Hi, our carers spend half their rounds fetching drinks, medicine and meals for elderly and disabled clients. I'd like us to build our own helper for that: a mobile service robot with an arm and gripper, which also lets a carer see and talk to the client from the office. We need five a year, and our own technicians will keep them running in the flats.

It has to handle 0.5 kg, anything from 30 to 70 mm across, and stand a half-litre bottle on a 750 mm table, 150 mm in from the edge, without driving under it. It also needs a flat place of 200 x 400 mm for a meal tray, and that has to take 250 N at a corner when somebody leans on it. The camera should sit between 1.3 and 1.65 m up. It must pass 700 mm doorways, fit a lift 1,000 mm deep with its arm folded, and stand in our vans, 1,850 mm high inside. Two people lift it in, so 42 kg. It works on dry, level indoor floors at 0.4 m/s or better, with the odd 1:12 door ramp, where it must stay put with the power off. It runs on 24 V at 150 W on average for 1.3 hours, and charges from the lead-acid wheelchair chargers we already own: three-pin XLR plug, pin 3 joined to minus.

These are frail people. If it runs into someone's legs, it must stop before anything hard reaches them. Anybody must be able to push the outstretched hand aside with 80 N, power on or off, and 40 N at 1.3 m from any side mustn't tip it. Our workshop has lathes, mills, saws, a welding bench and printers. Firms nearby do castings, mouldings, sheet metal, gears, springs, heat treatment, coating and circuit boards.

---

The table sets the arm. With the front of the robot against the table's edge, the bottle must still go 150 mm further in, and its grip lies about 810 mm up. The frail client sets nearly everything else: the arm must hold its load with the power off and yet give way to a hand.

**Base**

Two driven 200 mm wheels at the rear and two 125 mm castors in front let it turn on the spot. I could fix the column and aim the arm with the wheels, but the front corner then sweeps a radius of 706 mm round the axle (650 ahead, 275 to the side). That is too much beside a bed, so the column turns by itself, 120 degrees each way.

The wheelchair chargers settle the batteries: two sealed lead blocks of 12 V 18 Ah. Lithium would be lighter but needs other chargers. At 10.8 kg they belong low and over the driven axle, where they give the tyres grip. They hold 432 Wh; half of that at 150 W lasts 1.4 hours.

I expect 49 kg in all. On a 1:12 ramp each wheel needs 480 N x 0.083 x 0.1 m / 2 = 2 N m. A 40 W motor with 19:1 and 20:60 gears gives 4 N m. Its spring-applied brake of 0.12 N m holds 0.12 x 57 = 6.8 N m at the wheel, and a lever frees it for pushing by hand.

The frame is a 5 mm floor plate, four 20 mm square posts, and rails and bearers of the same bar, bolted together. A weldment would need straightening before the panels fitted. The deck overhangs the rear by 240 mm on two 16 x 20 bars, which gives 230 x 480 mm of free tray space. A load of 250 N at a corner lies 40 mm outside one bar and puts 275 N on it: 275 x 243 / 1067 = 63 MPa.

**An arm that locks and still gives way**

The links are 200 and 205 mm long, and the bottle stands 151 mm beyond the wrist. With both links 30 degrees down and the hand level, the bottle is 502 mm ahead of the column, its foot 751 mm up. The front bumper ends at 310, so the bottle stands 192 mm in.

With the arm straight out, the shoulder carries about 2.7 N m from the bottle, 3.2 from the hand, 3.3 from the forearm and 1.2 from the upper arm: 10.4 N m against a rated 12. The elbow sees 4.3. A planetary gearhead would sink under that without a brake at each joint. A worm of module 1.5 on 32 teeth has a lead angle of 4.8 degrees and locks by itself while its friction stays above about 0.08. Grease and shaking can bring it lower, so the loaded arm must be tested for creep; if it sinks, each motor needs a brake.

A locked worm can't be pushed aside, so the wheel is clamped between two linings on a slip hub: 6,000 N x 2 x 0.12 x 17.4 mm = 25 N m, or 21 to 29 over the linings' range. The motors are limited to 18 N m, so they never slip it themselves. A threaded plug under the angle sensor sets it without opening the grease-filled block. The sensor reads the shaft behind the slip, so a push doesn't lose the position.

A 0.4 kg motor at the elbow would add 0.8 N m to the shoulder. I put both motors behind the shoulder, where each takes off 0.3, and drive the elbow through a 6 mm rod. Both joints then use the same design of gear block, hub and shaft.

The waist uses a self-locking 2 N m gearmotor and a 15:100 toothed belt. Its small pulley slips at 445 N x 2 x 0.3 x 7.6 mm = 2 N m, which is 13 N m at the column. The same motor and clutch drive the wrist's pitch by a 1:1 belt, rated 1.5 N m against about 1.2. Roll needs about 0.26 N m with the bottle on its side, and has 0.3. Two geared fingers grip with about 20 N, set by the motor's current. Silicone tips at a friction of 0.5 then hold 20 N against the bottle's 5.

A crossed roller ring carries the column in one bearing and leaves its middle open, down to 36 mm in the column's foot. The column is a 60 x 2 tube, stiff enough (its bending lowers the outstretched hand by about 0.15 mm), with room for the cables inside. Clamps for shoulder and head can be set at any angle on it.

**Stopping within the foam**

At 50 rpm the robot does 0.52 m/s. A forward stop takes weight off the braked rear tyres: at a floor friction of 0.6 it slows at about 1.8 m/s², which takes 76 mm. Allowing 45 ms for relay and brakes adds 24 mm. So the front bumper is 150 mm deep and should give 112. The rear one is 100 deep and should give 75 for a stop of about 73. The sides have 35 mm, so turning is held to 25 degrees a second. Their foam runs on past the wheels, which stand in windows of the floor plate: a plate that ended between them would leave the tail bare.

Bumpers, stop button and the charger's pin 3 work a two-channel safety relay. It drops two contactors and cuts the brake coils ahead of them, so charge left in the drives can't hold a brake open. Motion returns only after a reset.

**Making five**

At this number nothing earns a mould. Panels, trays and covers are laser-cut 5052 sheet, folded where they need stiffness. Posts and rails are sawn 6061 bar, drilled in jigs. Housings, clamps and gear blocks are milled from 6061, and the seats for an axle's or a worm's two bearings are bored in one set-up. Axles, joint shafts and slip hubs are turned C45; the slip disc and its plug are 42CrMo4, because the spring bends them. The arm covers and wrist joint are sintered PA12, which gives cable channels and curved walls without tooling. For the head I buy a flip-up motorcycle helmet and notch it for a depth camera with microphones. People see which way it looks, and no shell has to be moulded.

Motors, bearings, belts, worm wheels, controllers, relays and bumpers are bought. Four driver boards, two controllers, the computer and the router share one shelf. Arm and head cables rise through the column. The forearm's cables cross the elbow as a rolling loop in a channel and have plugs in both links, so the forearm comes off without cutting a lead.

Assembly runs upward: drive units and castors under the floor plate, power parts, posts, the loaded shelf, then rails and deck. Turntable, belt drive and column follow, then the head, and the arm last, built and set on the bench. Panels and batteries close it. For service, a side panel with its two corner strips opens fuses and boards, and the batteries lie under their own cover. A wheel comes out downward with its drive, once the battery cover, the wheel hood and the drive's four screws are off. The belt cover slides off backward, but a new waist belt means lifting the tube off its foot.

**Check against the brief**

- Payload 0.5 kg: met at full stretch as drawn, with the shoulder at 10.4 of 12 N m; shoulder and wrist are to be checked again with the heavier drives for grip and roll. Table: met, 192 mm in.
- Objects of 30 to 70 mm: the tips close to under 1 mm and open far wider than 70. The hold at both ends is to be tested.
- Tray: met in size, 230 x 480 mm, and on paper in strength, 63 MPa in the bar and about 275 x 243 / 10 = 6.7 kN on its M8 end screw, of 21 in class 8.8. The bar's single end screw and the rail's twist add sag, to be tested.
- Camera: met, 1,483 mm, between 1,300 and 1,650. Its microphones, a loudspeaker in the helmet and the wireless router carry the talk.
- Width 550 mm of 700 over the side foam, length 888 of 1,000, height 1,643 of 1,850: met. The folded arm stays behind the front foam, its wrist 200 x cos 60° + 205 x cos 30° = 278 mm ahead of the column. Toe strips 35 mm deep, outside the castors' swing, would make it 2 x (275 + 35) = 620 wide, which still passes the door.
- Mass 42 kg: missed by about 7 kg. With the batteries out it is about 38 kg to lift, which leaves just under 4 kg for what the points below add. They must then come out by hand each time, with a quick clamp and plugs: is that acceptable to you?
- Speed: met, 0.52 m/s of 0.4, and 0.45 until the bumpers' delay and foam are measured. Ramp: met, 6.8 N m of brake for 2.
- 24 V: met. 150 W: the electronics and brakes take about 60, which leaves 90 for motors; to be tested. 1.3 hours: 1.4 on paper, to be tested. Charger: plug and drive inhibit met; the current isn't shown. The socket's fuse is 5 A: what do your chargers deliver? For more, fuse and batteries must be chosen again.
- Legs: not shown in front and behind. At a friction of 0.5 a forward stop needs 109 of the 112 mm, and a reverse one about 73 of 75, on an assumed delay and foam. Until both are measured, the controller must hold it to 0.45 m/s, which needs about 83 and 57. Missed at the tail's corners: the rear foam is 480 mm wide, so in reverse a leg 240 to 275 from the middle passes it and meets the end of the side foam, which may not trip its strip, and then the end of that foam's aluminium rail. At the sides met on paper above the castors: a stop presses the foam by 22 mm, to 253 from the middle, and behind that end the knobs at 251.5, the flat lamps at 249 and the front bumper's aluminium rail at 245. Dome lamps of 53 mm would stand 18 beyond the foam, and a rail as long as the front foam would end level with it. Missed lower down, for toes and ankles: the front foam hangs 135 mm above the floor, and a castor can reach toes that lie more than about 75 mm under it. The side foam hangs 140 mm up, and a castor can swing out as far as its face. On slicker floors, and down a ramp, it must go slower. The foam is to be tested, and also whether a leg at the front foam's end trips its strip. The rear foam must be 550 wide too, on its rail of 480, and its ends need the same test. The front and the sides need a second contact strip, low enough for toes, that yields over the whole stop and clears the ramp and the castors.
- Pushing the hand aside: met on paper within the joints' ranges. Of the 80 N allowed it takes about 23 sideways and, at the shoulder linings' highest friction, 36 down with the hand empty or 67 up with it full. At the end of a range the stop pin blocks one way. The arm controller must therefore turn back short of the pins, by a margin to be found by test.
- Tipping: met, about 52 N for 40 at the worst, sideways with the arm out and the castors turned in. Leaning on the tray's corner makes 250 N x 0.14 m = 35 N m about the axle, against about 80 from the weight. It is no handrail.

Other weak spots: nothing looks for a drop, so stairs must be closed off. A turn sweeps the castors sideways, so it needs floor sensors at all four corners that trip the safety relay early enough to halt it before an edge. With the power off, only the friction in their gearheads holds the grip and the wrist's roll. Both need self-locking gearmotors, or a stop can spill a hot drink, and slip clutches, or a push on the gripper's motor breaks the roll's gears and a stop can trap a finger. The roll's angle must be read behind its slip, and the added weight loads both shoulder and wrist. The wrist has no seals, and needs them before it carries open drinks.

Open points, as the model that follows has none of these changes yet:

- Holding up its release: legs and toes, drops, grip and roll, the wrist's seals, and the stop pins.
- Waiting for your answer: the batteries' quick release, and the chargers' current.

design.py (build123d, millimetres) builds the pieces and their assembly, and ends with product, the parts list, where each made piece names the folder of its shop programs. Its other words: bodies: what moves as one, the first standing still; joins: how the copies of a body hold; joints: a tree, each at 0 in the pose drawn; couples: gears, screws, belts and cables; rolls: how it runs on the floor; cables: drawn only; order: each copy with the way it comes from, and how far; show: about six seconds of the product at work; along: threaded on before the wire is fixed; yearly: how many are made in a year; spec: the ratings, loads, sizes and flows of such a product; drives: what moves each axis; tools: tool points with their payload; tolerances: datums, sizes and fits that matter, by piece. Part 1 of 6:

FILE: design.py
"""A mobile service robot with a turning column, a five-axis arm with gripper, and a helmet as its head."""

import functools
import math

from build123d import *


# The column stands on the origin and the robot faces -y. In a link, x runs along it, y is up and z is outboard.
X, Y, Z = Vector(1, 0, 0), Vector(0, 1, 0), Vector(0, 0, 1)
CUT = Mode.SUBTRACT
SIDES = (1, -1)

# ---------------------------------------------------------------- Standard sizes
PITCH = {1.6: 0.35, 3: 0.5, 4: 0.7, 5: 0.8, 6: 1.0, 8: 1.25, 12: 1.75}
CLEAR = {1.6: 1.8, 3: 3.4, 4: 4.5, 5: 5.5, 6: 6.6, 8: 9, 12: 12.5}
CAP_HEAD = {1.6: 3, 3: 5.5, 4: 7, 5: 8.5, 6: 10, 8: 13}
NUT, THIN_NUT, NYLON_RING = {3: (5.5, 2.4), 4: (7, 3.2), 6: (10, 5.2), 8: (13, 6.8), 12: (18, 9.6)}, {8: (13, 4)}, {6: 7, 8: 9.2}
CLINCH = {4: (5.4, 7.9), 5: (6.4, 8.7)}  # shank and body of a self-clinching nut
FINE = 1  # pitch of the threads that set the slip clutches
BEARINGS = {6002: (15, 32, 9), 7901: (12, 24, 6), 696: (6, 15, 5), 6804: (20, 32, 7), 6805: (25, 37, 7)}
CIRCLIPS, CIRCLIP_T = {20: (19, 2.6, 4)}, 1.2  # DIN 471: groove, width of the ring, height of its lugs
RING_PLAY = 0.04
KEY, KEY_IN_SHAFT, KEY_IN_HUB = 5, 3, 2.3  # DIN 6885 on a 15 mm shaft
SMALL_SHAFT, SMALL_FLAT, LARGE_SHAFT, LARGE_FLAT = 6, 2.5, 8, 3  # D-shafts of the gearmotors
PANEL_THREAD, PANEL_HOLE = 22, 22.3  # IEC 60947-5-1 panel devices
XLR_HOLE, XLR_FLANGE, XLR_DEPTH, XLR_SCREWS = 24, (26, 31, 2), 22, [(-9.5, 12), (9.5, -12)]  # D-size XLR chassis socket, IEC 61076-2-103
AT5, GT3 = dict(pitch=5, width=12, back=1.5, line=1.22, groove=4), dict(pitch=3, width=9, back=1.3, line=0.76, groove=2)  # toothed belts
LEAD_IN = 0.4  # chamfer at the mouth of a bore
SLIP = 0.04  # play of a turned slip fit, off the shaft
PRESS = 0.02  # interference of a dowel or a pressed ring
SMALL_D_HOLE, LARGE_D_HOLE = (SMALL_SHAFT + SLIP, SMALL_FLAT + SLIP / 2), (LARGE_SHAFT + SLIP, LARGE_FLAT + SLIP / 2)

# ---------------------------------------------------------------- Pose
WAIST, HEAD_TURN, SHOULDER, ELBOW, WRIST_PITCH, WRIST_ROLL = 13, -5, -13.5, 18, -28, -13
RANGES = {"waist": (-120, 120), "shoulder": (-60, 45), "elbow": (-90, 90), "wrist pitch": (-90, 90), "wrist roll": (-90, 90)}
OVERRUN = 3  # degrees from the end of a range to its stop

# ---------------------------------------------------------------- Base
HALF_WIDTH, FRONT, BACK = 240, -100, 240
DECK_Z, DECK_T, DECK_BACK, DECK_HOLE = 690, 2, 480, 50
LIP_HALF, LIP_HEIGHT, OUTRIGGER_X, OUTRIGGER_WIDTH = 222, 25, 200, 16  # the overhang's folded rear edge, and the two bars under it
FLOOR_Z, FLOOR_T, FLOOR_FRONT, FLOOR_BACK = 155, 5, -160, 478  # a toe carries the castors, and a tail the drives and batteries
SKIN, SKIN_BEND, PANEL_T = 1.5, 2, 1.2  # sheet of strips, trays and covers, and its inside radius; sheet of the flat panels and the battery cover
STRIP_LEG, BAR, PANEL_PLAY = 28, 20, 1
FLOOR_TOP, DECK_UNDER = FLOOR_Z + FLOOR_T, DECK_Z - DECK_T
PANEL_HEIGHT, PANEL_MID = DECK_UNDER - FLOOR_TOP - PANEL_PLAY, (DECK_UNDER + FLOOR_TOP) / 2
WALL = SKIN + PANEL_T
POST_X = HALF_WIDTH - WALL - BAR / 2
POST_Y = (FRONT + WALL + BAR / 2, BACK - WALL - BAR / 2)
POST_LENGTH = DECK_UNDER - FLOOR_TOP - BAR
BODY_MID, POST_SPAN = (FRONT + BACK) / 2, POST_Y[1] - POST_Y[0]
POSTS = [(s * POST_X, y) for y in POST_Y for s in SIDES]
END_SCREWS, SIDE_SCREWS = (-198, -66, 66, 198), (-178, 0, 178)  # from the panels' middle
BEARER_X, BEARER_LENGTH = 58, POST_SPAN - BAR
HEADLIGHT_X, HEADLIGHT_Z, HEADLIGHT_SIZE = 100, 518, 68
SONAR_X, SONAR_Z, SONAR_D = (-180, 0, 180), 632, 28
LAMP_Y, LAMP_Z, LAMP_D, LAMP_PROUD, LAMP_DOME, LAMP_SEAM = -47, 642, 48, 9, 5, 4  # flat, to stay behind the pressed side foam
KNOB_Y, KNOB_Z, KNOB_STEM = (-62, 202), 674, 4
STOP_AT = (172, 165)
REAR_Z, SWITCH_X, SOCKET_X, RESET_Z, AERIAL_X, AERIAL_Z = 350, -185, -135, 620, -120, 520
VENTS = [(155, z) for z in range(240, 330, 15)] + [(x, z) for x in (60, 140) for z in (470, 485, 500)]
VENT_LENGTH, VENT_WIDTH = 60, 5

# Running gear, along the axle from the middle of the robot
AXLE_Y, WHEEL_D, WHEEL_IN, WHEEL_WIDTH, WHEEL_HUB = 340, 200, 166, 40, 30
HOUSING_IN, HOUSING_OUT, HOUSING_WEB, HOUSING_HALF, HOUSING_DROP = 98, 138, 8, 28, 24
HOUSING_SCREWS = [(s * 22, z) for s in SIDES for z in (107, 129)]
HOUSING_LIGHT_Y, HOUSING_LIGHT_D = 36, 24  # lightening hole
BEARING_PROUD, SNAP_RING = 3.1, (36.7, 1.1)  # ISO 464: a 6002-NR stands 2.92 to 3.18 out beyond its snap ring's seat
AXLE_PLAY = 0.3  # end play, so that the widest snap rings still close
DRIVE_MODULE, DRIVE_PINION, DRIVE_GEAR, GEAR_IN, GEAR_FACE = 1.5, 20, 60, 143.5, 12
DRIVE_CENTRES = DRIVE_MODULE * (DRIVE_PINION + DRIVE_GEAR) / 2
DRIVE_MOTOR_D, DRIVE_MOTOR_LENGTH, DRIVE_PILOT, DRIVE_CIRCLE, DRIVE_SHAFT = 52, 128, 22, 40, 8
BRAKE_D, BRAKE_LENGTH, BRAKE_LEVER = 46, 30, 45
PINION_FACE, PINION_HUB, PINION_HUB_D = 14, 8, 20
AXLE_KEY_FROM, AXLE_KEY_LENGTH = 146, 45
WHEEL_WINDOW = (WHEEL_IN - 4, WHEEL_IN + WHEEL_WIDTH + 6, AXLE_Y - 90, AXLE_Y + 90)  # the floor plate runs round the tyres, and carries the side foam past them
CASTOR_X, CASTOR_Y, CASTOR_D, CASTOR_WIDTH, CASTOR_TRAIL, CASTOR_PLATE = 175, FRONT, 125, 32, 38, (85, 100, 3)
CASTOR_HOLES = [(a * 30, b * 40) for a in SIDES for b in SIDES]
HOOD_HALF, HOOD_BACK, HOOD_POST = 211, 468, 50
HOOD_POSTS = [(s * 140, y) for s in SIDES for y in (262, 445)]
# Bumpers: low and high count from the seat of their lugs, and reach from their backs to the screws; the rear one hangs low, to meet a foot before a tyre does.
# The front one's rail is shorter than its foam, and ends behind the pressed side foam
BUMPERS = {"Front": dict(length=550, rail=490, depth=150, low=-25, high=35, lugs=(-175, 0, 175), reach=7, screw=4),
           "Side": dict(length=636, rail=636, depth=35, low=-FLOOR_T, high=15, lugs=(-224, -112, 0, 112, 224), reach=7, screw=4),
           "Rear": dict(length=2 * HALF_WIDTH, rail=2 * HALF_WIDTH, depth=100, low=0, high=55, lugs=(-120, 120), reach=21, screw=8)}
BUMPER_BACK, BUMPER_LUG, HANGER = 1.5, 3, 65
FLOOR_HOLE_Y = 185
FLOOR_VENTS, FLOOR_VENT = [(x, 35) for x in range(-104, 73, 16)], (210, 10)  # air for the boards, too narrow for a finger
SHORT_VENTS, SHORT_VENT = [(x, -5) for x in range(-200, -119, 16)], (70, 10)
FLOOR_WINDOW = (10, 72, 80)  # under each battery, closed by the tray: from, to, half its length
TOE_WINDOW, CONVERTER_RIM = (115, -140, -110), 10  # they lighten the toe, and the plate under the converter

# Supply and electronics
BATTERY, BATTERY_GAP, BATTERY_Y, BATTERY_RODS = (77, 181, 167), 7, 360, (-55, 55)  # 12 V 18 Ah block
TERMINAL_INSET, TERMINAL_DROP = 12, 7
TRAY_WALL, CLAMP_SIZE, CLAMP_WALL, COVER_POST = 20, (60, 150), 15, 18
BATTERY_COVER_HALF, BATTERY_COVER_BACK = 94, 463
BATTERY_TOP = FLOOR_TOP + SKIN + BATTERY[2]
TERMINAL_X, TERMINAL_Z = BATTERY[0] + BATTERY_GAP / 2 - TERMINAL_INSET, BATTERY_TOP - TERMINAL_DROP
POWER_PARTS = {"Converter": ((80, 120, 36), [(-165, 110)]), "Fuse block": ((60, 50, 34), [(90, 175)]), "Contactor": ((44, 44, 52), [(180, 165), (180, 75)]),
               "Safety relay": ((45, 75, 60), [(110, 65)]), "Inrush limiter": ((44, 44, 28), [(180, -5)]), "Brake relay": ((36, 44, 24), [(110, -35)])}
POWER_LUG = 7  # from a case to the screw in its lug
SHELF_DROP, SHELF_WALL, SHELF_HOLE, SHELF_HOLE_Y, SHELF_RIM = 22, 20, 50, 50, 12
SHELF_NUT_Z, SHELF_NUT_IN, LEDGE_PIN, LEDGE_PROUD = 10, 3, (4, 20), 10  # it lies on a dowel in each post, and is screwed through the posts from outside
SHELF_Z = PANEL_MID - SHELF_DROP
BOARD_SIZE, BOARD_T, BOARD_INSET, BOARD_POST = (98, 84), 1.6, 5, 10
DRIVERS_AT = [(x, -48) for x in (-156, -52, 52, 156)]  # two with heat sinks, then two light ones
BRIDGE_X, BRIDGE_Y, BRIDGE_OFFSET = (-27, 27), -2, 6  # middle pins of the LMD18200s, and from there to their plugs
POWER_PLUG, MOTOR_PLUGS, CONTROL_PLUGS = (0, 34), *[[(x - BRIDGE_OFFSET, y) for x in BRIDGE_X] for y in (29, -26)]
TAB_BACK, TAB_T, TAB_HOLE_Z = 9.6, 1.6, 19  # TO-220-11, from its front row of pins
SINK, SINK_BASE, SINK_LIFT, SINK_FINS, SINK_PINS, SINK_PIN = (26, 16, 50), 5, 1.5, 5, (13.5, 21.5), 2
PLUG_HEIGHT = 8
CONTROLLER_SIZE, CONTROLLERS_AT = (116, 62), [(-110, 33), (125, 33)]
COMPUTER_SIZE, COMPUTER_AT = (180, 110, 40), (-105, 176)  # its plugs have 57 of room
ROUTER_SIZE, ROUTER_AT = (130, 80, 28), (105, 176)

# ---------------------------------------------------------------- Waist and column
TABLE_HALF, TABLE_T, TABLE_FLOOR, TABLE_HOLE, TABLE_CORNER = 88, 20, 7, 90, 8
TABLE_SCREWS = [(s * 76, POST_Y[0]) for s in SIDES] + [(s * BEARER_X, 76) for s in SIDES]
TABLE_POCKET, TABLE_POCKET_DEPTH, TABLE_POCKET_RADIUS, TABLE_POCKET_ANGLES = 34, 16, 80, range(216, 325, 27)  # they lighten it from below
RING_BORE, RING_D, RING_T, RING_SPLIT, RING_IN_CIRCLE, RING_OUT_CIRCLE, RING_SCREWS = 55, 120, 15, 84, 65, 105, 8  # RU85
PULLEY_TEETH, SMALL_PULLEY_TEETH, WRIST_PULLEY_TEETH, PULLEY_FACE, PULLEY_BOSS, PULLEY_BORE = 100, 15, 20, 13, 80, 46
PULLEY_D, SMALL_PULLEY_D, WRIST_PULLEY_D = (round(teeth * belt["pitch"] / math.pi - belt["line"], 1) for teeth, belt in ((PULLEY_TEETH, AT5), (SMALL_PULLEY_TEETH, AT5), (WRIST_PULLEY_TEETH, GT3)))
GROOVE_CIRCLE, PULLEY_GROOVE = PULLEY_D + 0.6, AT5["groove"]
LIGHT_CIRCLE, LIGHT_HOLE = 116, 30  # lightening holes in the pulley
PULLEY_Z = DECK_Z + TABLE_FLOOR + RING_T + 1
COLLAR_D, COLLAR_T = 165, 3
FOOT_Z = PULLEY_Z + PULLEY_FACE + COLLAR_T
FOOT_D, FOOT_T, FOOT_PLUG, FOOT_SPIGOT, FOOT_BORE, FOOT_ROWS = 88, 14, 45, 8, 36, (12, 34)
WAIST_MOTOR_Y, WAIST_POST, WAIST_PLATE_T, WAIST_STUD = 189, 10, 3, 10  # AT5-690 belt
WAIST_POSTS = [(s * BEARER_X, y) for s in SIDES for y in (-40, -2)]  # they stand on the bearers
WAIST_STOP_RADIUS, WAIST_STOP_ANGLE, WAIST_STOP = 69, 292.5, (6, 12)  # a dowel under the pulley meets two in the plate
# Slip clutch on each worm gearmotor: 445 N on two dry linings (0.3) at radius 7.6 slip at 2 N m, which is 13 N m at the waist
CLUTCH_D, CLUTCH_FLAT, CLUTCH_FLANGE, CLUTCH_END, CLUTCH_PULLEY = 12, 5.2, (23, 2.2), 16, 15
CLUTCH_LINING, CLUTCH_WASHER, CLUTCH_NUT = (12.2, 18, 0.8), (26, 2), (22, 4)  # the nut is a KM 1
CLUTCH_SPRING, CLUTCH_SPRING_FITTED = (12.2, 25, 0.7), 1.25  # DIN 2093 C 25, 1.6 high when free
BELT_Z = PULLEY_Z + PULLEY_FACE / 2
COVER_FROM, COVER_BACK, COVER_SCREWS, COVER_SCREW_Z = 30, 250, (45, 72), 11
AMPLIFIER_AT, AMPLIFIER_SIZE, AMPLIFIER_LEAD = (-52, 150), (32, 60, 9), 138
CODE_RING, READER_Y, READER_SIZE, READER_SCREW, READER_GAP = (RING_BORE, 80, 2), 34.5, (30, 13), 10, 0.3  # a head on the deck reads a ring under the bearing
TUBE_D, TUBE_WALL, TUBE_HOLE, TUBE_HOLE_Z = 60, 2, 22, 950
TUBE_Z = FOOT_Z + FOOT_T
BELLOWS_ROOT, BELLOWS_WALL, BELLOWS_SPLIT, BELLOWS_SEAM, CUFF_LENGTH = 92, 2, 1062, 0.3, 12
STRETCH = 1.021  # of a rubber cuff or grommet on its seat
BAND_T, BAND_WIDTH, BAND_BITE, BAND_EAR, BAND_EAR_ANGLE = 0.7, 7, 0.2, (4, 9), 202  # round the lower cuff; its crimped ear stands so high and so wide
LOWER_RIBS = [(749, 7, 17.4, 113), (871, 16, 11.9, 108)]  # first root, ribs, pitch, diameter
UPPER_RIBS = [(BELLOWS_SPLIT + 0.5, 5, 9.5, 106), (1110, 17, 17.1, 113)]
WINDOW_Z, WINDOW_FROM = 871, 20
CLAMP_D, CLAMP_HEIGHT, CLAMP_NOSE, CLAMP_NOSE_WIDTH, CLAMP_SLIT = 86, 50, 46, 46, 1.5
CLAMP_BORE = TUBE_D + 0.2  # it slides down the largest drawn tube
PINCH_AT, PINCH_SEAT, PINCH_Z = 36, 7, 13
CLAMP_TOP_CIRCLE, CLAMP_TOP_ANGLES = 74, (70, 135, 220)

# ---------------------------------------------------------------- Arm
SHOULDER_Z, ARM_PLANE, UPPER_LENGTH, FORE_LENGTH = 1016, 80, 200, 205
WORM_MODULE, WHEEL_TEETH, WORM_D, WORM_THREAD, WORM_BODY = 1.5, 32, 18, 24, 14.2
WORM_CENTRES, WORM_LEAD = (WORM_MODULE * WHEEL_TEETH + WORM_D) / 2, round(math.pi * WORM_MODULE, 3)
WORM_ANGLE = math.degrees(math.atan(WORM_MODULE / (WORM_D - 2 * WORM_MODULE)))  # the thread's lead angle at the tips of the wheel
WORM_DEPTH, WORM_PLAY, BACKLASH = 1.2 * WORM_MODULE, 0.05, 0.1  # the worm's groove is wider, and each tooth thinner, by so much
WORM_SPAN, WORM_TAIL, WORM_SOCKET, WORM_SPIGOT = 26, 40, 12.5, 3  # the motor plate's spigot stands in the worm's bore
WORM_D_HOLE = (SMALL_SHAFT + 0.1, SMALL_FLAT + 0.05)  # its play takes up what spigot and pilot leave
WHEEL_FACE, WHEEL_OUTSIDE, WHEEL_BACKLASH, HUB_D = 11, 51.5, 0.25, 20
END_PLAY = 0.1
# Slip hub, from the wheel's middle: 6 kN on two wet linings (0.12) at radius 17.4 slip at 25 N m; its plug draws the spring up to 9 kN
SLIP_FACE, SLIP_FLANGE_T, SLIP_SHOULDER, SLIP_DISC_T, SLIP_PIN, SHIM = 43, 3.5, 28, 3, (2.5, 6), (25, 30, 0.5)
SLIP_LINING = (25.2, SLIP_FACE, 0.5)
DISC_SPRING, DISC_SPRING_FITTED = (25.4, 50, 2.5), 3.25  # DIN 2093, 3.9 high when free
ADJUSTER_THREAD, ADJUSTER_FLANGE, ADJUSTER_KEY, ADJUSTER_ROOM = 22, (28.5, 2.3), 10, 0.7
SEAT_END, LID_FROM, HUB_FLOOR = 21, 13.1, 9.5
BLOCK_X, BLOCK_Z, BLOCK_LOW, BLOCK_HIGH = WORM_SPAN + BEARINGS[7901][2] + END_PLAY / 2, SEAT_END + END_PLAY, -29.5, 47
BLOCK_HEEL, BLOCK_CHEEK = 11, -20  # its lower corners are cut away for the elbow's coupling
BLOCK_POCKET, BLOCK_FLOOR, BLOCK_THROAT, LID_D = 54, -10, 34, 55
BLOCK_SCREWS = [(a * 27.5, b * 16) for a in SIDES for b in SIDES]
CAP_T, CAP_HALF, CAP_HEIGHT, CAP_HOLE, CAP_SCREW, WORM_FLANGE_T = 3, BLOCK_Z - 0.3, 28, 18, 16.5, 8
SHAFT_D, SHAFT_FLANGE_D, SHAFT_FLANGE_T, SHAFT_SPIGOT, SHAFT_SHOULDER, SHAFT_CIRCLE, JOINT_KEY = 15, 46, 7, 3, 27, 35, 25
SHAFT_MIDDLE = ARM_PLANE - CLAMP_NOSE  # from the flange's seat to the wheel's middle
SHAFT_NECK, SHAFT_END = SHAFT_MIDDLE - SEAT_END, SHAFT_MIDDLE + HUB_FLOOR - 0.3
ARM_STOP_RADIUS, ARM_STOP_ANGLE, ARM_STOP = 18.5, 180, (5, 12)  # a dowel in the flange runs in a sector of the link plate
WASHER_T, RING_MAGNET = 3, (12, 16, 2)
SENSOR_SIZE, SENSOR_SCREW, SENSOR_WAY, SENSOR_ARCH = (55, 12, 2.8), 23, 42, (31, 1.4)
MOTOR_PLATE_T, MOTOR_PLATE_HALF = 10, 50
ARM_MOTOR_D, ARM_MOTOR_LENGTH, ARM_MOTOR_Y, ARM_MOTOR_CIRCLE, ARM_MOTOR_SHAFT = 50, 67, 26, 43, 14
ARM_MOTOR_OFFSET = WORM_CENTRES - ARM_MOTOR_Y  # of the gearhead's shaft
MOTOR_FACE = -BLOCK_X - MOTOR_PLATE_T
COUPLING_D, COUPLING_FROM, COUPLING_LENGTH = 11, -WORM_TAIL, 22
ROD_FROM, ROD_TO, ROD_FLATS = -27.5, UPPER_LENGTH - WORM_TAIL + WORM_SOCKET - 0.5, (10, 12.5)
LINK_T, LINK_HOLE, COVER_WALL = 3, 33, 1.6
UPPER_PLATE = [(-42, -51), (118, -49), (235, -47), (235, 19), (211, 29.5), (150, 29.5), (52, 51), (-42, 51)]
UPPER_WINDOW = [(52, -34), (122, -32), (122, 8), (52, 24)]
UPPER_COVER = [(-42, -53), (118, -52), (241, -49), (241, 20), (212, 31.5), (151, 33), (55, 55), (-42, 53)]
UPPER_COVER_SCREWS = [(58, 40), (135, 21), (-10, -40), (140, -40)]
UPPER_CABLE_HOLE, UPPER_HOLE_SIZE, UPPER_SLOT_SIZE, FORE_SLOT_SIZE = (56, -6), (34, 14), (30, 9), (26, 9)
# The leads cross the elbow as a rolling loop, in a roofed channel on the cover; the channel's frame has x along their way in
CHANNEL_TURN, CHANNEL_END, CHANNEL_IN, CHANNEL_OUT, CHANNEL_HEIGHT, CHANNEL_WALL, CHANNEL_SLOT = -35, -5, 35, 46.5, 6.1, 1.2, -34
COUPLER_SIZE, UPPER_COUPLER, FORE_COUPLER = (20, 18, 18), (88, -6), (26, -21)
MOTOR_COUPLER_SIZE, MOTOR_COUPLER = (26, 22, 12), (112, 15)
FORE_IN, FORE_IN_T, FORE_GAP = -18, 4, 22
FORE_PLANE = ARM_PLANE - CLAMP_NOSE - FORE_IN  # from the upper arm's middle to the wrist's
FORE_OUT = FORE_IN + FORE_IN_T + FORE_GAP
FORE_PLATE = [(-88, -22), (-74, -50), (131, -22), (131, 19), (-76, 26), (-88, 2)]
FORE_SPACERS = [(-62, -36), (-23, 18.5), (52, 15.5)]
FORE_COVER_TAIL, FORE_COVER_TIP = [(-79, 30), (-95, -15), (-77, -55)], [(131, -26), (131, 22.5)]
FORE_COVER_SIDE, FORE_COVER_NOSE, FORE_COVER_TAPER, FORE_WALL = 39.5, 19, 40, 2.2
FORE_COVER_SCREWS = [(-38, -36), (15, -28), (78, 0)]
FORE_CABLE_SLOT, FORE_CABLE_HOLE, RIBBON_SLOT = (-30, 0), (64, -17), (102, 8)
PITCH_MOTOR_X, PITCH_TRAVEL = FORE_LENGTH - 261, 2.5  # GT3 belt, 582 long
WORM_MOTOR, WORM_MOTOR_TAIL, WORM_MOTOR_CAN, WORM_MOTOR_ENCODER, WORM_MOTOR_SHAFT = (58, 40, 26), 20, 45, 10, 24
WORM_MOTOR_HOLES = [(a * 14, b * 14) for a in SIDES for b in SIDES]
WORM_MOTOR_END = WORM_MOTOR[0] - WORM_MOTOR_TAIL + WORM_MOTOR_CAN + WORM_MOTOR_ENCODER
COLLAR_TAIL, COLLAR_WASHER, COLLAR_BOLTS = (104, 131), 1, [(x, s * 15) for x in (110, 125) for s in SIDES]
SLEEVE_D, SLEEVE_FROM, SLEEVE_TO, NECK_D, NECK_FROM, NECK_SCREW, NECK_SEAT = 38, 143, 169, 30, 148, 158, 18
BELT_WAY = (-11.3, 11.3, -6, 6)  # through collar and knuckle
WRIST_PULLEY_FACE, PITCH_SENSOR, PITCH_ROTOR, SENSOR_LEAD_WAY = 11, (22, 4.5), 10, (32, 6)  # the sensor lies beside the pulley, on the wrist's shaft

# Wrist and gripper, from the pitch axis
KNUCKLE_D, KNUCKLE_HALF, CHEEK_D, CHEEK_GAP, CHEEK_T = 48, 19.5, 50, 0.6, 7
CHEEK_OUT = KNUCKLE_HALF + CHEEK_GAP + CHEEK_T
SIDE_PLATE, SIDE_PLATE_T, SIDE_PLATE_SCREW, SIDE_FLAT = 26, 3, 8, 1.5
WRIST_FLATS = [(SIDE_FLAT, -CHEEK_OUT - SIDE_PLATE_T, 0.1 - CHEEK_OUT), (SMALL_FLAT, 0.1 - CHEEK_OUT, 13), (SIDE_FLAT, CHEEK_OUT - 0.1, CHEEK_OUT + SIDE_PLATE_T)]
PITCH_STOP_RADIUS, PITCH_STOP, PITCH_GROOVE = 11, (3, 10), (3.4, 3)  # a dowel in each cheek runs in a groove of the knuckle
BRIDGE_FROM, ROLL_FROM, ROLL_D, ROLL_SEAT, ROLL_LIP, ROLL_SCREW = 25, 31, 40, 41, 1.5, 35
ROLL_TO = ROLL_SEAT + 2 * BEARINGS[6804][2] + ROLL_LIP
ROLL_MODULE, ROLL_PINION, ROLL_GEAR, ROLL_BACKLASH = 0.5, 18, 90, 0.04  # the flange's rim is the gear
ROLL_CENTRES = ROLL_MODULE * (ROLL_PINION + ROLL_GEAR) / 2  # the motor lies on the inboard side
ROLL_MOTOR, ROLL_MOTOR_PILOT, ROLL_MOTOR_SCREW, ROLL_SHAFT, ROLL_FLAT = (12, 10, 29), 4, 4.5, 3, 1  # N20
EAR_T, EAR_HALF, EAR_TIP, ROLL_SCREW_ANGLES = 2.5, 7.5, 33, (90, 210, 330)
ROLL_STOP_RADIUS, ROLL_STOP_ANGLE, ROLL_STOP, ROLL_STOP_DEPTH = 18, 90, (2, 6), 3.8  # a dowel in the flange meets two in the housing
FLANGE_D, FLANGE_FROM, FLANGE_TO, FLANGE_BORE = ROLL_MODULE * (ROLL_GEAR + 2), 59, 65, 12
TONGUE_D, TONGUE_TO, TONGUE_HALF = 43.5, 74, 7
TONGUE_SCREWS = [(69.5, s * 17) for s in SIDES]
CIRCLIP_ROOM = 28.6  # DIN 471 asks 28.4 round the lugs
PALM_T, PALM_TO, PALM_HALF = 3, 108, 30
PALM_OUT = TONGUE_HALF + PALM_T
FINGER_X, FINGER_MODULE, FINGER_TEETH, FINGER_GEAR_T, FINGER_PINS, FINGER_PIN = 89, 1, 25, 10, 7.5, 3
FINGER_Y = FINGER_MODULE * FINGER_TEETH / 2
FINGER_T, FINGER_WIDTH, FINGER_HUB, FINGER_ROOT, FINGER_SPLAY, FINGER_TIP, FINGER_HOOK, FINGER_SPACER = 1.5, 8, 22, 73, 22.5, 30, 35, 42
TIP_LENGTH, TIP_WALL = 13, 1.2
GRIP_MOTOR, GRIP_CIRCLE = [(34, 27), (26, 28), (30, 43)], 26  # gearhead, motor and encoder
BOTTLE_D, BOTTLE_X, BOTTLE_FOOT, BOTTLE_HEIGHT = 62, 151.1, -62, 208

# ---------------------------------------------------------------- Head
# Height, forward to the back and to the front, half the width, fullness of the front
HELMET = [(1322, -103, 124, 76, 1.8), (1350, -120, 157, 90, 1.8), (1384, -132, 170, 106, 1.85), (1421, -142, 165, 121, 2.0), (1460, -153, 157, 131, 2.15),
          (1500, -158, 147, 133, 2.2), (1540, -151, 131, 126, 2.2), (1575, -134, 108, 113, 2.15), (1604, -109, 80, 92, 2.1), (1626, -76, 49, 64, 2.0),
          (1638, -45, 20, 34, 2.0), (1642.5, -18, -6, 6, 2.0)]
HELMET_CENTRE, HELMET_RADII, HELMET_WALL, LINER_WALL = (-12, 1480), (133, 155, 163), 4, 24
HELMET_RIM = [(-175, 1431), (47, 1365), (58, 1373)]
EYE_PORT = [(60, 1462), (50, 1520), (200, 1560), (200, 1422)]
CHIN_RIM = [(58, 1373), (134, 1335), (200, 1335)]
VISOR = [EYE_PORT[0], EYE_PORT[1], (52, 1526), (200, 1568), (200, 1419), (75, 1456)]
VISOR_TAB = [(-9, 1430), (9, 1430), (9, 1435), (-9, 1435)]
CHEEK = [*HELMET_RIM[1:], *EYE_PORT[:2], (42, 1542), (24, 1561), (0, 1570), (-26, 1558), (-37, 1528), (-16, 1488), (6, 1440), (14, 1374)]
CHIN_BUTTON = [(0, 1351), (11, 1370), (-11, 1370)]
SHELL_RIDGES = [[(-175, 1432), (18, 1375), (18, 1381), (-175, 1438)], [(-108, 1445), (14, 1409), (14, 1414), (-56, 1435)],
                [(-92, 1490), (6, 1455), (2, 1465), (-35, 1478)], [(-96, 1584), (-33, 1522), (-33, 1531), (-67, 1562)]]  # rim trim, and three creases on each side
CHIN_RIDGES = [[(66, 1453), (200, 1413), (200, 1417), (66, 1457)], [(62, 1392), (132, 1360), (102, 1378), (62, 1397)]]  # the visor's seal, and a crease
RIDGE_HEIGHT, BROW_SLOTS, CHIN_GRILLE = 1.5, (1582, 1588, 1594), [(x, 1410) for x in range(-16, 17, 4)]
PIVOT_COVER, PIVOT_AT = [(-23, 1535), (-8, 1552), (16, 1540), (40, 1500), (48, 1474), (26, 1484), (4, 1508), (-16, 1516)], (-2, 1530)
HELMET_SCREW, HELMET_SCREW_ANGLE, HELMET_PAD = (114, 66, 1424), 20, 20
KINECT, KINECT_FRONT, KINECT_Z, KINECT_SCREWS = (279, 60, 38), 120, 1464, [(s * 20, -90) for s in SIDES]
KINECT_LENSES, KINECT_GRILLE = (-62.5, -12.5, 12.5), [(116, y) for y in (10, 16, 22)]
BRACKET_T, BRACKET_TAB, BRACKET_DROP = 2, 30, 52
SPEAKER_AT, SPEAKER_SCREW = (0, 74), 31
TUBE_LENGTH = KINECT_Z - BRACKET_T - 2 - TUBE_Z


# ---------------------------------------------------------------- Features
def polar(r, angle, centre=(0, 0)):
    return (centre[0] + r * math.cos(math.radians(angle)), centre[1] + r * math.sin(math.radians(angle)))


def circle_of(d, count, first=0, centre=(0, 0)):
    return [polar(d / 2, first + k * 360 / count, centre) for k in range(count)]


def corners(size, inset=0, centre=(0, 0)):
    return [(centre[0] + a * (size[0] / 2 - inset), centre[1] + b * (size[1] / 2 - inset)) for a in SIDES for b in SIDES]


def slab(x0, x1, y0, y1, z0, z1, radius=0, mode=Mode.ADD):
    """A block, with its upright edges rounded."""
    with BuildSketch(Plane.XY.offset(min(z0, z1))) as outline:
        with Locations(((x0 + x1) / 2, (y0 + y1) / 2)):
            RectangleRounded(abs(x1 - x0), abs(y1 - y0), radius) if radius else Rectangle(abs(x1 - x0), abs(y1 - y0))
    extrude(outline.sketch, abs(z1 - z0), mode=mode)


def rod(d, start, along, length, mode=Mode.ADD):
    with Locations(Plane(start, z_dir=along)):
        Cylinder(d / 2, length, align=(Align.CENTER, Align.CENTER, Align.MIN), mode=mode)


def outline(points, radius=0, plane=Plane.XY):
    """A polygon with rounded corners, as a sketch."""
    with BuildSketch() as sketch:
        Polygon(*points, align=None)
        if radius:
            fillet(sketch.vertices(), radius)
    return plane * sketch.sketch


def prism(points, start, end, radius=0, plane=Plane.XY, mode=Mode.ADD):
    extrude(outline(points, radius, plane.offset(start)), end - start, dir=plane.z_dir, mode=mode)


def turned(profile, mode=Mode.ADD):
    """Revolves a profile of (diameter, z) about Z."""
    revolve(outline([(d / 2, z) for d, z in profile], plane=Plane.XZ), Axis.Z, mode=mode)


def solid_of(outside, bore=0):
    """A turned piece from its outside, as (diameter, z) upward, with a plain bore."""
    turned([(bore, outside[0][1]), *outside, (bore, outside[-1][1])])


def cut_round(points, d, z0=-1, z1=30):
    with Locations(*[(x, y, (z0 + z1) / 2) for x, y in points]):
        Cylinder(d / 2, z1 - z0, mode=CUT)


def cut_slot(points, length, width, angle=0, z0=-1, z1=30):
    with BuildSketch(Plane.XY.offset(z0)) as slots:
        with Locations(*points):
            SlotOverall(length, width, rotation=angle)
    extrude(slots.sketch, z1 - z0, mode=CUT)


def chamfered_bore(d, z0, z1, low=LEAD_IN, high=LEAD_IN):
    turned([(0, z0), *[(d + 2 * low, z0)] * bool(low), (d, z0 + low), (d, z1 - high), (d + 2 * high, z1), (0, z1)], CUT)


def hole(at, along, d, depth, **more):
    """A drilled hole; depth is that of its full diameter."""
    return dict(at=Vector(at), along=Vector(along), d=d, depth=depth, **more)


def tapped(at, along, size, depth, through=False):
    run_out = (2 if through else 0) * PITCH[size]
    return hole(at, along, round(size - PITCH[size], 2), depth + (0.5 if through else 3 * PITCH[size]), tap=size, tap_depth=depth + run_out)


def sunk(at, along, size, depth):
    """A countersunk hole for an ISO 10642 screw."""
    return hole(at, along, CLEAR[size], depth + 0.5, countersink=round(2.24 * size, 2))


def reamed(at, along, d, depth):
    return hole(at, along, round(d - 0.2, 1), depth + 1, ream=d)


def drill(holes):
    tools = []
    for h in holes:
        r = h.get("ream", h["d"]) / 2
        wall = [(r, 0), (r, h["depth"]), (0, h["depth"] + 0.6 * r)]
        if "tap" in h:
            wall = [(h["tap"] / 2, 0), (h["tap"] / 2, h["tap_depth"])] + ([(r, h["tap_depth"]), *wall[1:]] if h["tap_depth"] < h["depth"] else [(0, h["tap_depth"])])
        if "countersink" in h:
            wall = [(h["countersink"] / 2, 0), (r, h["countersink"] / 2 - r), *wall[1:]]
        tool = Solid.revolve(Face(Wire.make_polygon([(x, 0, z) for x, z in [(0, 0), *wall]])), 360, Axis.Z)
        tools.append(Plane(h["at"], z_dir=h["along"]) * tool)
    add(tools, mode=CUT)


def fold(start, end, height, t=SKIN, radius=SKIN_BEND):
    """A flange that rises from the edge start-end of a sheet on z = 0; the sheet lies left of that edge."""
    along = Vector(end) - Vector(start)
    plane = Plane(Vector(start), x_dir=along.normalized().cross(Z), z_dir=-along)
    with BuildSketch() as section:
        with Locations((0, radius + t)):
            Circle(radius + t)
            Circle(radius, mode=CUT)
        Rectangle(radius + t, radius + t, align=Align.MIN, mode=Mode.INTERSECT)
        with Locations((radius, radius + t)):
            Rectangle(t, height - radius - t, align=Align.MIN)
    extrude(plane * section.sketch, along.length, dir=along.normalized())


def tray(x0, x1, y0, y1, height, sides="SENW", gap=2, t=SKIN):
    """The base and the folds of a tray with these outside sizes; gap keeps each flange short of a corner."""
    bend = t + SKIN_BEND
    x0, x1, y0, y1 = x0 + bend * ("W" in sides), x1 - bend * ("E" in sides), y0 + bend * ("S" in sides), y1 - bend * ("N" in sides)
    w, e, s, n = (gap * (k in sides) for k in "WESN")
    edges = {"S": ((x0 + w, y0), (x1 - e, y0)), "E": ((x1, y0 + s), (x1, y1 - n)), "N": ((x1 - e, y1), (x0 + w, y1)), "W": ((x0, y1 - n), (x0, y0 + s))}
    base = [p for k in "SENW" for p in edges[k]]
    return [p for k, p in enumerate(base) if p != base[k - 1]], [(*edges[k], height) for k in sides]


def folded(base, folds, t=SKIN):
    prism(base, 0, t)
    for start, end, height in folds:
        fold(start, end, height, t)


def tooth_flank(module, teeth, backlash):
    """An involute flank of 20 degrees from root to tip, as (radius, degrees from the tooth's middle)."""
    pitch, angle = module * teeth / 2, math.radians(20)
    base, tip, root = pitch * math.cos(angle), pitch + module, pitch - 1.25 * module
    low = max(base, root + 0.35 * module)
    involute = lambda a: math.tan(a) - a
    half = lambda r: math.degrees(math.pi / 2 / teeth - backlash / 2 / pitch + involute(angle) - involute(math.acos(base / r)))
    return [(root, half(low) + math.degrees(0.22 * module / root)), *[(r, half(r)) for r in (low, (low + tip) / 2, tip)]]


def gear_outline(module, teeth, backlash=BACKLASH):
    """Involute teeth, the first on +X."""
    flank, edges = tooth_flank(module, teeth, backlash), []
    for k in range(teeth):
        up, down, following = ([polar(r, n * 360 / teeth + s * a) for r, a in flank] for n, s in ((k, -1), (k, 1), (k + 1, -1)))
        edges += [Edge.make_line(*up[:2]), Edge.make_three_point_arc(*up[1:]), Edge.make_line(up[-1], down[-1]),
                  Edge.make_three_point_arc(*down[:0:-1]), Edge.make_line(down[1], down[0]), Edge.make_line(down[0], following[0])]
    return Face(Wire(edges))


def hub_keyway(z0, z1):
    slab(0, SHAFT_D / 2 + KEY_IN_HUB, -KEY / 2, KEY / 2, z0, z1, mode=CUT)


def shaft_keyway(z0, z1):
    with BuildSketch(Plane((SHAFT_D / 2 - KEY_IN_SHAFT, 0, (z0 + z1) / 2), x_dir=Z, z_dir=X)) as way:
        SlotOverall(z1 - z0, KEY)
    extrude(way.sketch, KEY, mode=CUT)


def flat(at, z0, z1, side=1):
    slab(side * at, side * (at + 5), -6, 6, z0, z1, mode=CUT)


def cut_d_hole(d, at, z0, z1, angle=0):
    with BuildSketch(Plane.XY.offset(z0)) as shape:
        Circle(d / 2)
        with Locations(polar(at + d / 2, angle)):
            Rectangle(d, d, rotation=angle, mode=CUT)
    extrude(shape.sketch, z1 - z0, mode=CUT)


def sector(radius, start, end):
    """A polygon that covers a circle's sector."""
    return [(0, 0), *[polar(1.5 * radius, start + (end - start) * k / 4) for k in range(5)]]


def stop_angles(joint, middle, radius, reach):
    """Where the two stops of a joint stand; reach is from their middle or face to the middle of the dowel that meets them."""
    low, high = RANGES[joint]
    more = OVERRUN + 2 * math.degrees(math.asin(reach / 2 / radius))
    return middle + low - more, middle + high + more


def hexagon(flats, z0, z1, mode=Mode.ADD):
    prism(circle_of(flats / math.cos(math.pi / 6), 6), z0, z1, mode=mode)


# ---------------------------------------------------------------- Frame and panels
def power_screws(name):
    (_, length, _), places = POWER_PARTS[name]
    return [(x, y + s * (length / 2 + POWER_LUG)) for x, y in places for s in SIDES]


HOUSING_BOLTS = [(s * z, AXLE_Y + x) for s in SIDES for x, z in HOUSING_SCREWS]
CASTOR_BOLTS = [(s * CASTOR_X + x, CASTOR_Y + y) for s in SIDES for x, y in CASTOR_HOLES]
BATTERY_BOLTS = [(0, BATTERY_Y + y) for y in BATTERY_RODS]
BUMPER_SCREWS = {end: [(x, size["reach"]) for x in size["lugs"]] for end, size in BUMPERS.items()}
SIDE_BUMPER_Y = (FLOOR_FRONT + FLOOR_BACK) / 2
BUMPER_TAPS = [(x, FLOOR_FRONT + y) for x, y in BUMPER_SCREWS["Front"]] + [(s * (HALF_WIDTH - y), SIDE_BUMPER_Y + x) for s in SIDES for x, y in BUMPER_SCREWS["Side"]]
HANGERS = [(x, FLOOR_BACK - y) for x, y in BUMPER_SCREWS["Rear"]]
FLOOR_TAPPED = [tapped((x, y, FLOOR_T), -Z, 4, FLOOR_T, True) for x, y in HOOD_POSTS + BUMPER_TAPS + [p for name in POWER_PARTS for p in power_screws(name)]]
FLOOR_SUNK = [sunk((x, y, FLOOR_T), -Z, 5, FLOOR_T) for x, y in HOUSING_BOLTS]
CORNER = SKIN + SKIN_BEND


def make_floor_plate():
    with BuildPart() as plate:
        slab(-HALF_WIDTH, HALF_WIDTH, FLOOR_FRONT, FLOOR_BACK, 0, FLOOR_T, CORNER)
        cut_round(POSTS + CASTOR_BOLTS + HANGERS, CLEAR[8])
        cut_round(BATTERY_BOLTS, CLEAR[6])
        cut_round([(0, FLOOR_HOLE_Y)], SHELF_HOLE)
        cut_slot(FLOOR_VENTS, *FLOOR_VENT, 90)
        cut_slot(SHORT_VENTS, *SHORT_VENT, 90)
        slab(-TOE_WINDOW[0], *TOE_WINDOW, 0, FLOOR_T, 10, CUT)
        size, (at,) = POWER_PARTS["Converter"]
        (x1, y1), *_, (x0, y0) = corners(size, CONVERTER_RIM, at)
        slab(x0, x1, y0, y1, 0, FLOOR_T, 10, CUT)
        start, end, half = FLOOR_WINDOW
        for side in SIDES:
            slab(side * start, side * end, BATTERY_Y - half, BATTERY_Y + half, 0, FLOOR_T, 10, CUT)
            slab(side * WHEEL_WINDOW[0], side * WHEEL_WINDOW[1], *WHEEL_WINDOW[2:], 0, FLOOR_T, 6, CUT)
        drill(FLOOR_TAPPED + FLOOR_SUNK)
    return plate.part


POST_MID, LEDGE_Z = PANEL_MID - FLOOR_TOP, SHELF_Z - LEDGE_PIN[0] / 2
POST_HOLES = ([tapped((0, 0, 0), Z, 8, 18), tapped((0, 0, POST_LENGTH), -Z, 12, 24)]
              + [tapped((0, -BAR / 2, POST_MID + z), Y, 4, 10) for z in END_SCREWS]
              + [tapped((-BAR / 2, 0, POST_MID + z), X, 4, BAR, True) for z in SIDE_SCREWS]
              + [sunk((s * BAR / 2, SHELF_NUT_IN, SHELF_Z + SHELF_NUT_Z - FLOOR_TOP), -s * X, 4, BAR / 2) for s in SIDES]
              + [reamed((-BAR / 2, SHELF_NUT_IN, LEDGE_Z - FLOOR_TOP), X, LEDGE_PIN[0] - PRESS, BAR)])


def make_post():
    with BuildPart() as post:
        slab(-BAR / 2, BAR / 2, -BAR / 2, BAR / 2, 0, POST_LENGTH)
        drill(POST_HOLES)
    return post.part


RAIL_HALF = POST_X + BAR / 2
RAIL_HOLES = ([hole((s * POST_X, 0, BAR / 2), -Z, CLEAR[12], BAR + 0.5) for s in SIDES] + [sunk((s * BEARER_X, -BAR / 2, 0), Y, 6, BAR) for s in SIDES]
              + [tapped((x, 0, BAR / 2), -Z, 6, BAR, True) for x, _ in TABLE_SCREWS[:2]] + [hole((s * OUTRIGGER_X, BAR / 2, 0), -Y, CLEAR[8], BAR + 0.5) for s in SIDES])


def make_cross_rail():
    with BuildPart() as rail:
        slab(-RAIL_HALF, RAIL_HALF, -BAR / 2, BAR / 2, -BAR / 2, BAR / 2)
        drill(RAIL_HOLES)
    return rail.part


WAIST_STUDS = [(x, WAIST_MOTOR_Y + y) for x, y in WAIST_POSTS]
BEARER_HOLES = ([tapped((0, s * BEARER_LENGTH / 2, 0), -s * Y, 6, 17) for s in SIDES] + [tapped((0, TABLE_SCREWS[2][1] - BODY_MID, BAR / 2), -Z, 6, BAR, True)]
                + [tapped((0, y - BODY_MID, BAR / 2), -Z, 4, WAIST_STUD) for _, y in WAIST_STUDS[:2]])


def make_bearer():
    with BuildPart() as bearer:
        slab(-BAR / 2, BAR / 2, -BEARER_LENGTH / 2, BEARER_LENGTH / 2, -BAR / 2, BAR / 2)
        drill(BEARER_HOLES)
    return bearer.part


OUTRIGGER_LENGTH = DECK_BACK - POST_Y[1] - BAR / 2
OUTRIGGER_HOLES = [tapped((0, 0, 0), Y, 8, 23), tapped((0, OUTRIGGER_LENGTH, 0), -Y, 5, 14)]


def make_outrigger():
    with BuildPart() as bar:
        slab(-OUTRIGGER_WIDTH / 2, OUTRIGGER_WIDTH / 2, 0, OUTRIGGER_LENGTH, -BAR / 2, BAR / 2)
        drill(OUTRIGGER_HOLES)
    return bar.part


DECK_FOLD = [((LIP_HALF, DECK_BACK), (-LIP_HALF, DECK_BACK), LIP_HEIGHT)]
LIP_HOLES = [hole((s * OUTRIGGER_X, DECK_BACK + SKIN_BEND + DECK_T, DECK_T + BAR / 2), -Y, CLEAR[5], DECK_T + 0.5) for s in SIDES]
READER_SCREWS = [(s * READER_SCREW, READER_Y) for s in SIDES]


def make_deck():
    """It lies face down, as it is folded."""
    with BuildPart() as deck:
        slab(-HALF_WIDTH, HALF_WIDTH, FRONT, DECK_BACK, 0, DECK_T, CORNER)
        fold(*DECK_FOLD[0], DECK_T)
        cut_round(POSTS, CLEAR[12])
        cut_round(TABLE_SCREWS, CLEAR[6])
        cut_round([(0, 0)], DECK_HOLE)
        cut_round([(-STOP_AT[0], STOP_AT[1])], PANEL_HOLE)
        slab(-24, 24, TABLE_HALF + 2, WAIST_MOTOR_Y + WORM_MOTOR_TAIL + 4, 0, DECK_T, 4, CUT)  # for the waist motor and the amplifier's leads
        cut_round(WAIST_STUDS, CLEAR[4])
        cut_round(READER_SCREWS, CLEAR[3])
        drill(LIP_HOLES)
    return deck.part


END_PANEL_HALF, SIDE_PANEL_HALF = POST_X + BAR / 2 - 2, (POST_SPAN + BAR) / 2 - 2
END_PANEL_SCREWS = [(s * POST_X, z) for s in SIDES for z in END_SCREWS]
SIDE_PANEL_SCREWS = [(s * POST_SPAN / 2, z) for s in SIDES for z in SIDE_SCREWS]
REAR_DEVICES, SOCKET_AT = [(SWITCH_X, z - PANEL_MID) for z in (REAR_Z, RESET_Z)], (SOCKET_X, REAR_Z - PANEL_MID)

BATTERY_WAYS = [(s * TERMINAL_X, TERMINAL_Z - PANEL_MID) for s in SIDES]


def make_front_panel():
    with BuildPart() as panel:
        slab(-END_PANEL_HALF, END_PANEL_HALF, -PANEL_HEIGHT / 2, PANEL_HEIGHT / 2, 0, PANEL_T, 1)
        cut_round(END_PANEL_SCREWS, CLEAR[4])
        cut_round([(x, SONAR_Z - PANEL_MID) for x in SONAR_X] + [(s * HEADLIGHT_X, HEADLIGHT_Z - PANEL_MID) for s in SIDES], PANEL_HOLE)
    return panel.part


def make_side_panel():
    with BuildPart() as panel:
        slab(-SIDE_PANEL_HALF, SIDE_PANEL_HALF, -PANEL_HEIGHT / 2, PANEL_HEIGHT / 2, 0, PANEL_T, 1)
        cut_round(SIDE_PANEL_SCREWS, CLEAR[4])
        cut_round([(LAMP_Y - BODY_MID, LAMP_Z - PANEL_MID)], PANEL_HOLE)
        cut_round([(y - BODY_MID, KNOB_Z - PANEL_MID) for y in KNOB_Y], CLEAR[KNOB_STEM])
    return panel.part


def make_rear_panel():  # it ends under the cross rail and its outriggers
    with BuildPart() as panel:
        slab(-END_PANEL_HALF, END_PANEL_HALF, -PANEL_HEIGHT / 2, PANEL_HEIGHT / 2 - BAR, 0, PANEL_T, 1)
        cut_round(END_PANEL_SCREWS, CLEAR[4])
        cut_round(REAR_DEVICES, PANEL_HOLE)
        cut_round([SOCKET_AT], XLR_HOLE)
        cut_round([(SOCKET_AT[0] + x, SOCKET_AT[1] + y) for x, y in XLR_SCREWS], CLEAR[3])
        cut_round(BATTERY_WAYS, TUBE_HOLE)
        cut_round([(AERIAL_X, AERIAL_Z - PANEL_MID)], 8.3)
        cut_slot([(x, z - PANEL_MID) for x, z in VENTS], VENT_LENGTH, VENT_WIDTH)
    return panel.part


STRIP_FOLD = [((-CORNER, -PANEL_HEIGHT / 2), (-CORNER, PANEL_HEIGHT / 2), STRIP_LEG)]
STRIP_SCREW = HALF_WIDTH - POST_X
STRIP_HOLES = [hole((0, z, STRIP_SCREW), -X, CLEAR[4], SKIN + 0.5) for z in SIDE_SCREWS]


def make_corner_strip():
    with BuildPart() as strip:
        folded([(-STRIP_LEG, -PANEL_HEIGHT / 2), *STRIP_FOLD[0][:2], (-STRIP_LEG, PANEL_HEIGHT / 2)], STRIP_FOLD)
        cut_round([(-STRIP_SCREW, z) for z in END_SCREWS], CLEAR[4])
        drill(STRIP_HOLES)
    return strip.part


SHELF_HALF = POST_X - BAR / 2
SHELF_BASE, SHELF_FOLDS = tray(-SHELF_HALF, SHELF_HALF, POST_Y[0] - BAR / 2 + 0.5, POST_Y[1] + BAR / 2 - 0.5, SHELF_WALL, gap=1)
SHELF_NUT_Y = (POST_Y[0] + SHELF_NUT_IN, POST_Y[1] - SHELF_NUT_IN)
SHELF_HOLES = [hole((s * SHELF_HALF, y, SHELF_NUT_Z), -s * X, CLINCH[4][0], SKIN + 0.5) for s in SIDES for y in SHELF_NUT_Y]
BOARD_POSTS = [p for at in DRIVERS_AT for p in corners(BOARD_SIZE, BOARD_INSET, at)] + [p for at in CONTROLLERS_AT for p in corners(CONTROLLER_SIZE, BOARD_INSET, at)]
CASE_INSET = 15
COMPUTER_FEET, ROUTER_FEET = corners(COMPUTER_SIZE, CASE_INSET), corners(ROUTER_SIZE, CASE_INSET)[::3]
CASE_SCREWS = [(at[0] + x, at[1] + y) for at, feet in ((COMPUTER_AT, COMPUTER_FEET), (ROUTER_AT, ROUTER_FEET)) for x, y in feet]


def make_shelf():
    with BuildPart() as shelf:
        folded(SHELF_BASE, SHELF_FOLDS)
        cut_round([(0, SHELF_HOLE_Y)], SHELF_HOLE)
        cut_round(BOARD_POSTS, 4.2)
        cut_round(CASE_SCREWS, CLEAR[4])
        for (width, depth), places in ((BOARD_SIZE, DRIVERS_AT), (CONTROLLER_SIZE, CONTROLLERS_AT)):  # air rises through a window under each board
            for x, y in places:
                slab(x - width / 2 + SHELF_RIM, x + width / 2 - SHELF_RIM, y - depth / 2 + SHELF_RIM, y + depth / 2 - SHELF_RIM, 0, SKIN, 8, CUT)
        drill(SHELF_HOLES)
    return shelf.part


TRAY_X, TRAY_Y = BATTERY[0] + BATTERY_GAP / 2 + CORNER, BATTERY[1] / 2 + CORNER
HOOD_TOP = FLOOR_TOP + HOOD_POST + SKIN
HOOD_BASE, HOOD_FOLDS = tray(-HOOD_HALF, HOOD_HALF, BACK + 0.5, HOOD_BACK, HOOD_POST + SKIN - 0.5, "ENW")


def make_wheel_hood():
    with BuildPart() as hood:
        folded(HOOD_BASE, HOOD_FOLDS)
        slab(-TRAY_X - 2, TRAY_X + 2, BACK - 9, BATTERY_Y + TRAY_Y + 2, 0, SKIN, 3, CUT)
        cut_round(HOOD_POSTS, CLEAR[4])
    return hood.part


COVER_POST_Z = BATTERY_TOP + SKIN + NYLON_RING[6]
BATTERY_COVER_TOP = COVER_POST_Z + COVER_POST + PANEL_T
BATTERY_COVER_BASE, BATTERY_COVER_FOLDS = tray(-BATTERY_COVER_HALF, BATTERY_COVER_HALF, BACK + 0.5, BATTERY_COVER_BACK, BATTERY_COVER_TOP - HOOD_TOP - 0.5, "ENW", t=PANEL_T)


def make_battery_cover():  # its open corners vent the batteries
    with BuildPart() as cover:
        folded(BATTERY_COVER_BASE, BATTERY_COVER_FOLDS, PANEL_T)
        cut_round(BATTERY_BOLTS, CLEAR[6])
    return cover.part


TRAY_BASE, TRAY_FOLDS = tray(-TRAY_X, TRAY_X, -TRAY_Y, TRAY_Y, TRAY_WALL)
HOLD_BASE, HOLD_FOLDS = tray(-CLAMP_SIZE[0] / 2, CLAMP_SIZE[0] / 2, -CLAMP_SIZE[1] / 2, CLAMP_SIZE[1] / 2, CLAMP_WALL, "EW")


def make_battery_tray():
    with BuildPart() as pan:
        folded(TRAY_BASE, TRAY_FOLDS)
        cut_round([(0, y) for y in BATTERY_RODS], CLEAR[6])
    return pan.part


def make_battery_clamp():
    with BuildPart() as clamp:
        folded(HOLD_BASE, HOLD_FOLDS)
        cut_round([(0, y) for y in BATTERY_RODS], CLEAR[6])
    return clamp.part


# ---------------------------------------------------------------- Drive units: z runs outward along the axle, x toward the motor
HOUSING_TOP, HOUSING_END = FLOOR_Z - WHEEL_D / 2, DRIVE_CENTRES + HOUSING_DROP
DRIVE_FACE = HOUSING_OUT - HOUSING_WEB
DRIVE_SCREWS = circle_of(DRIVE_CIRCLE, 4, 45, (DRIVE_CENTRES, 0))
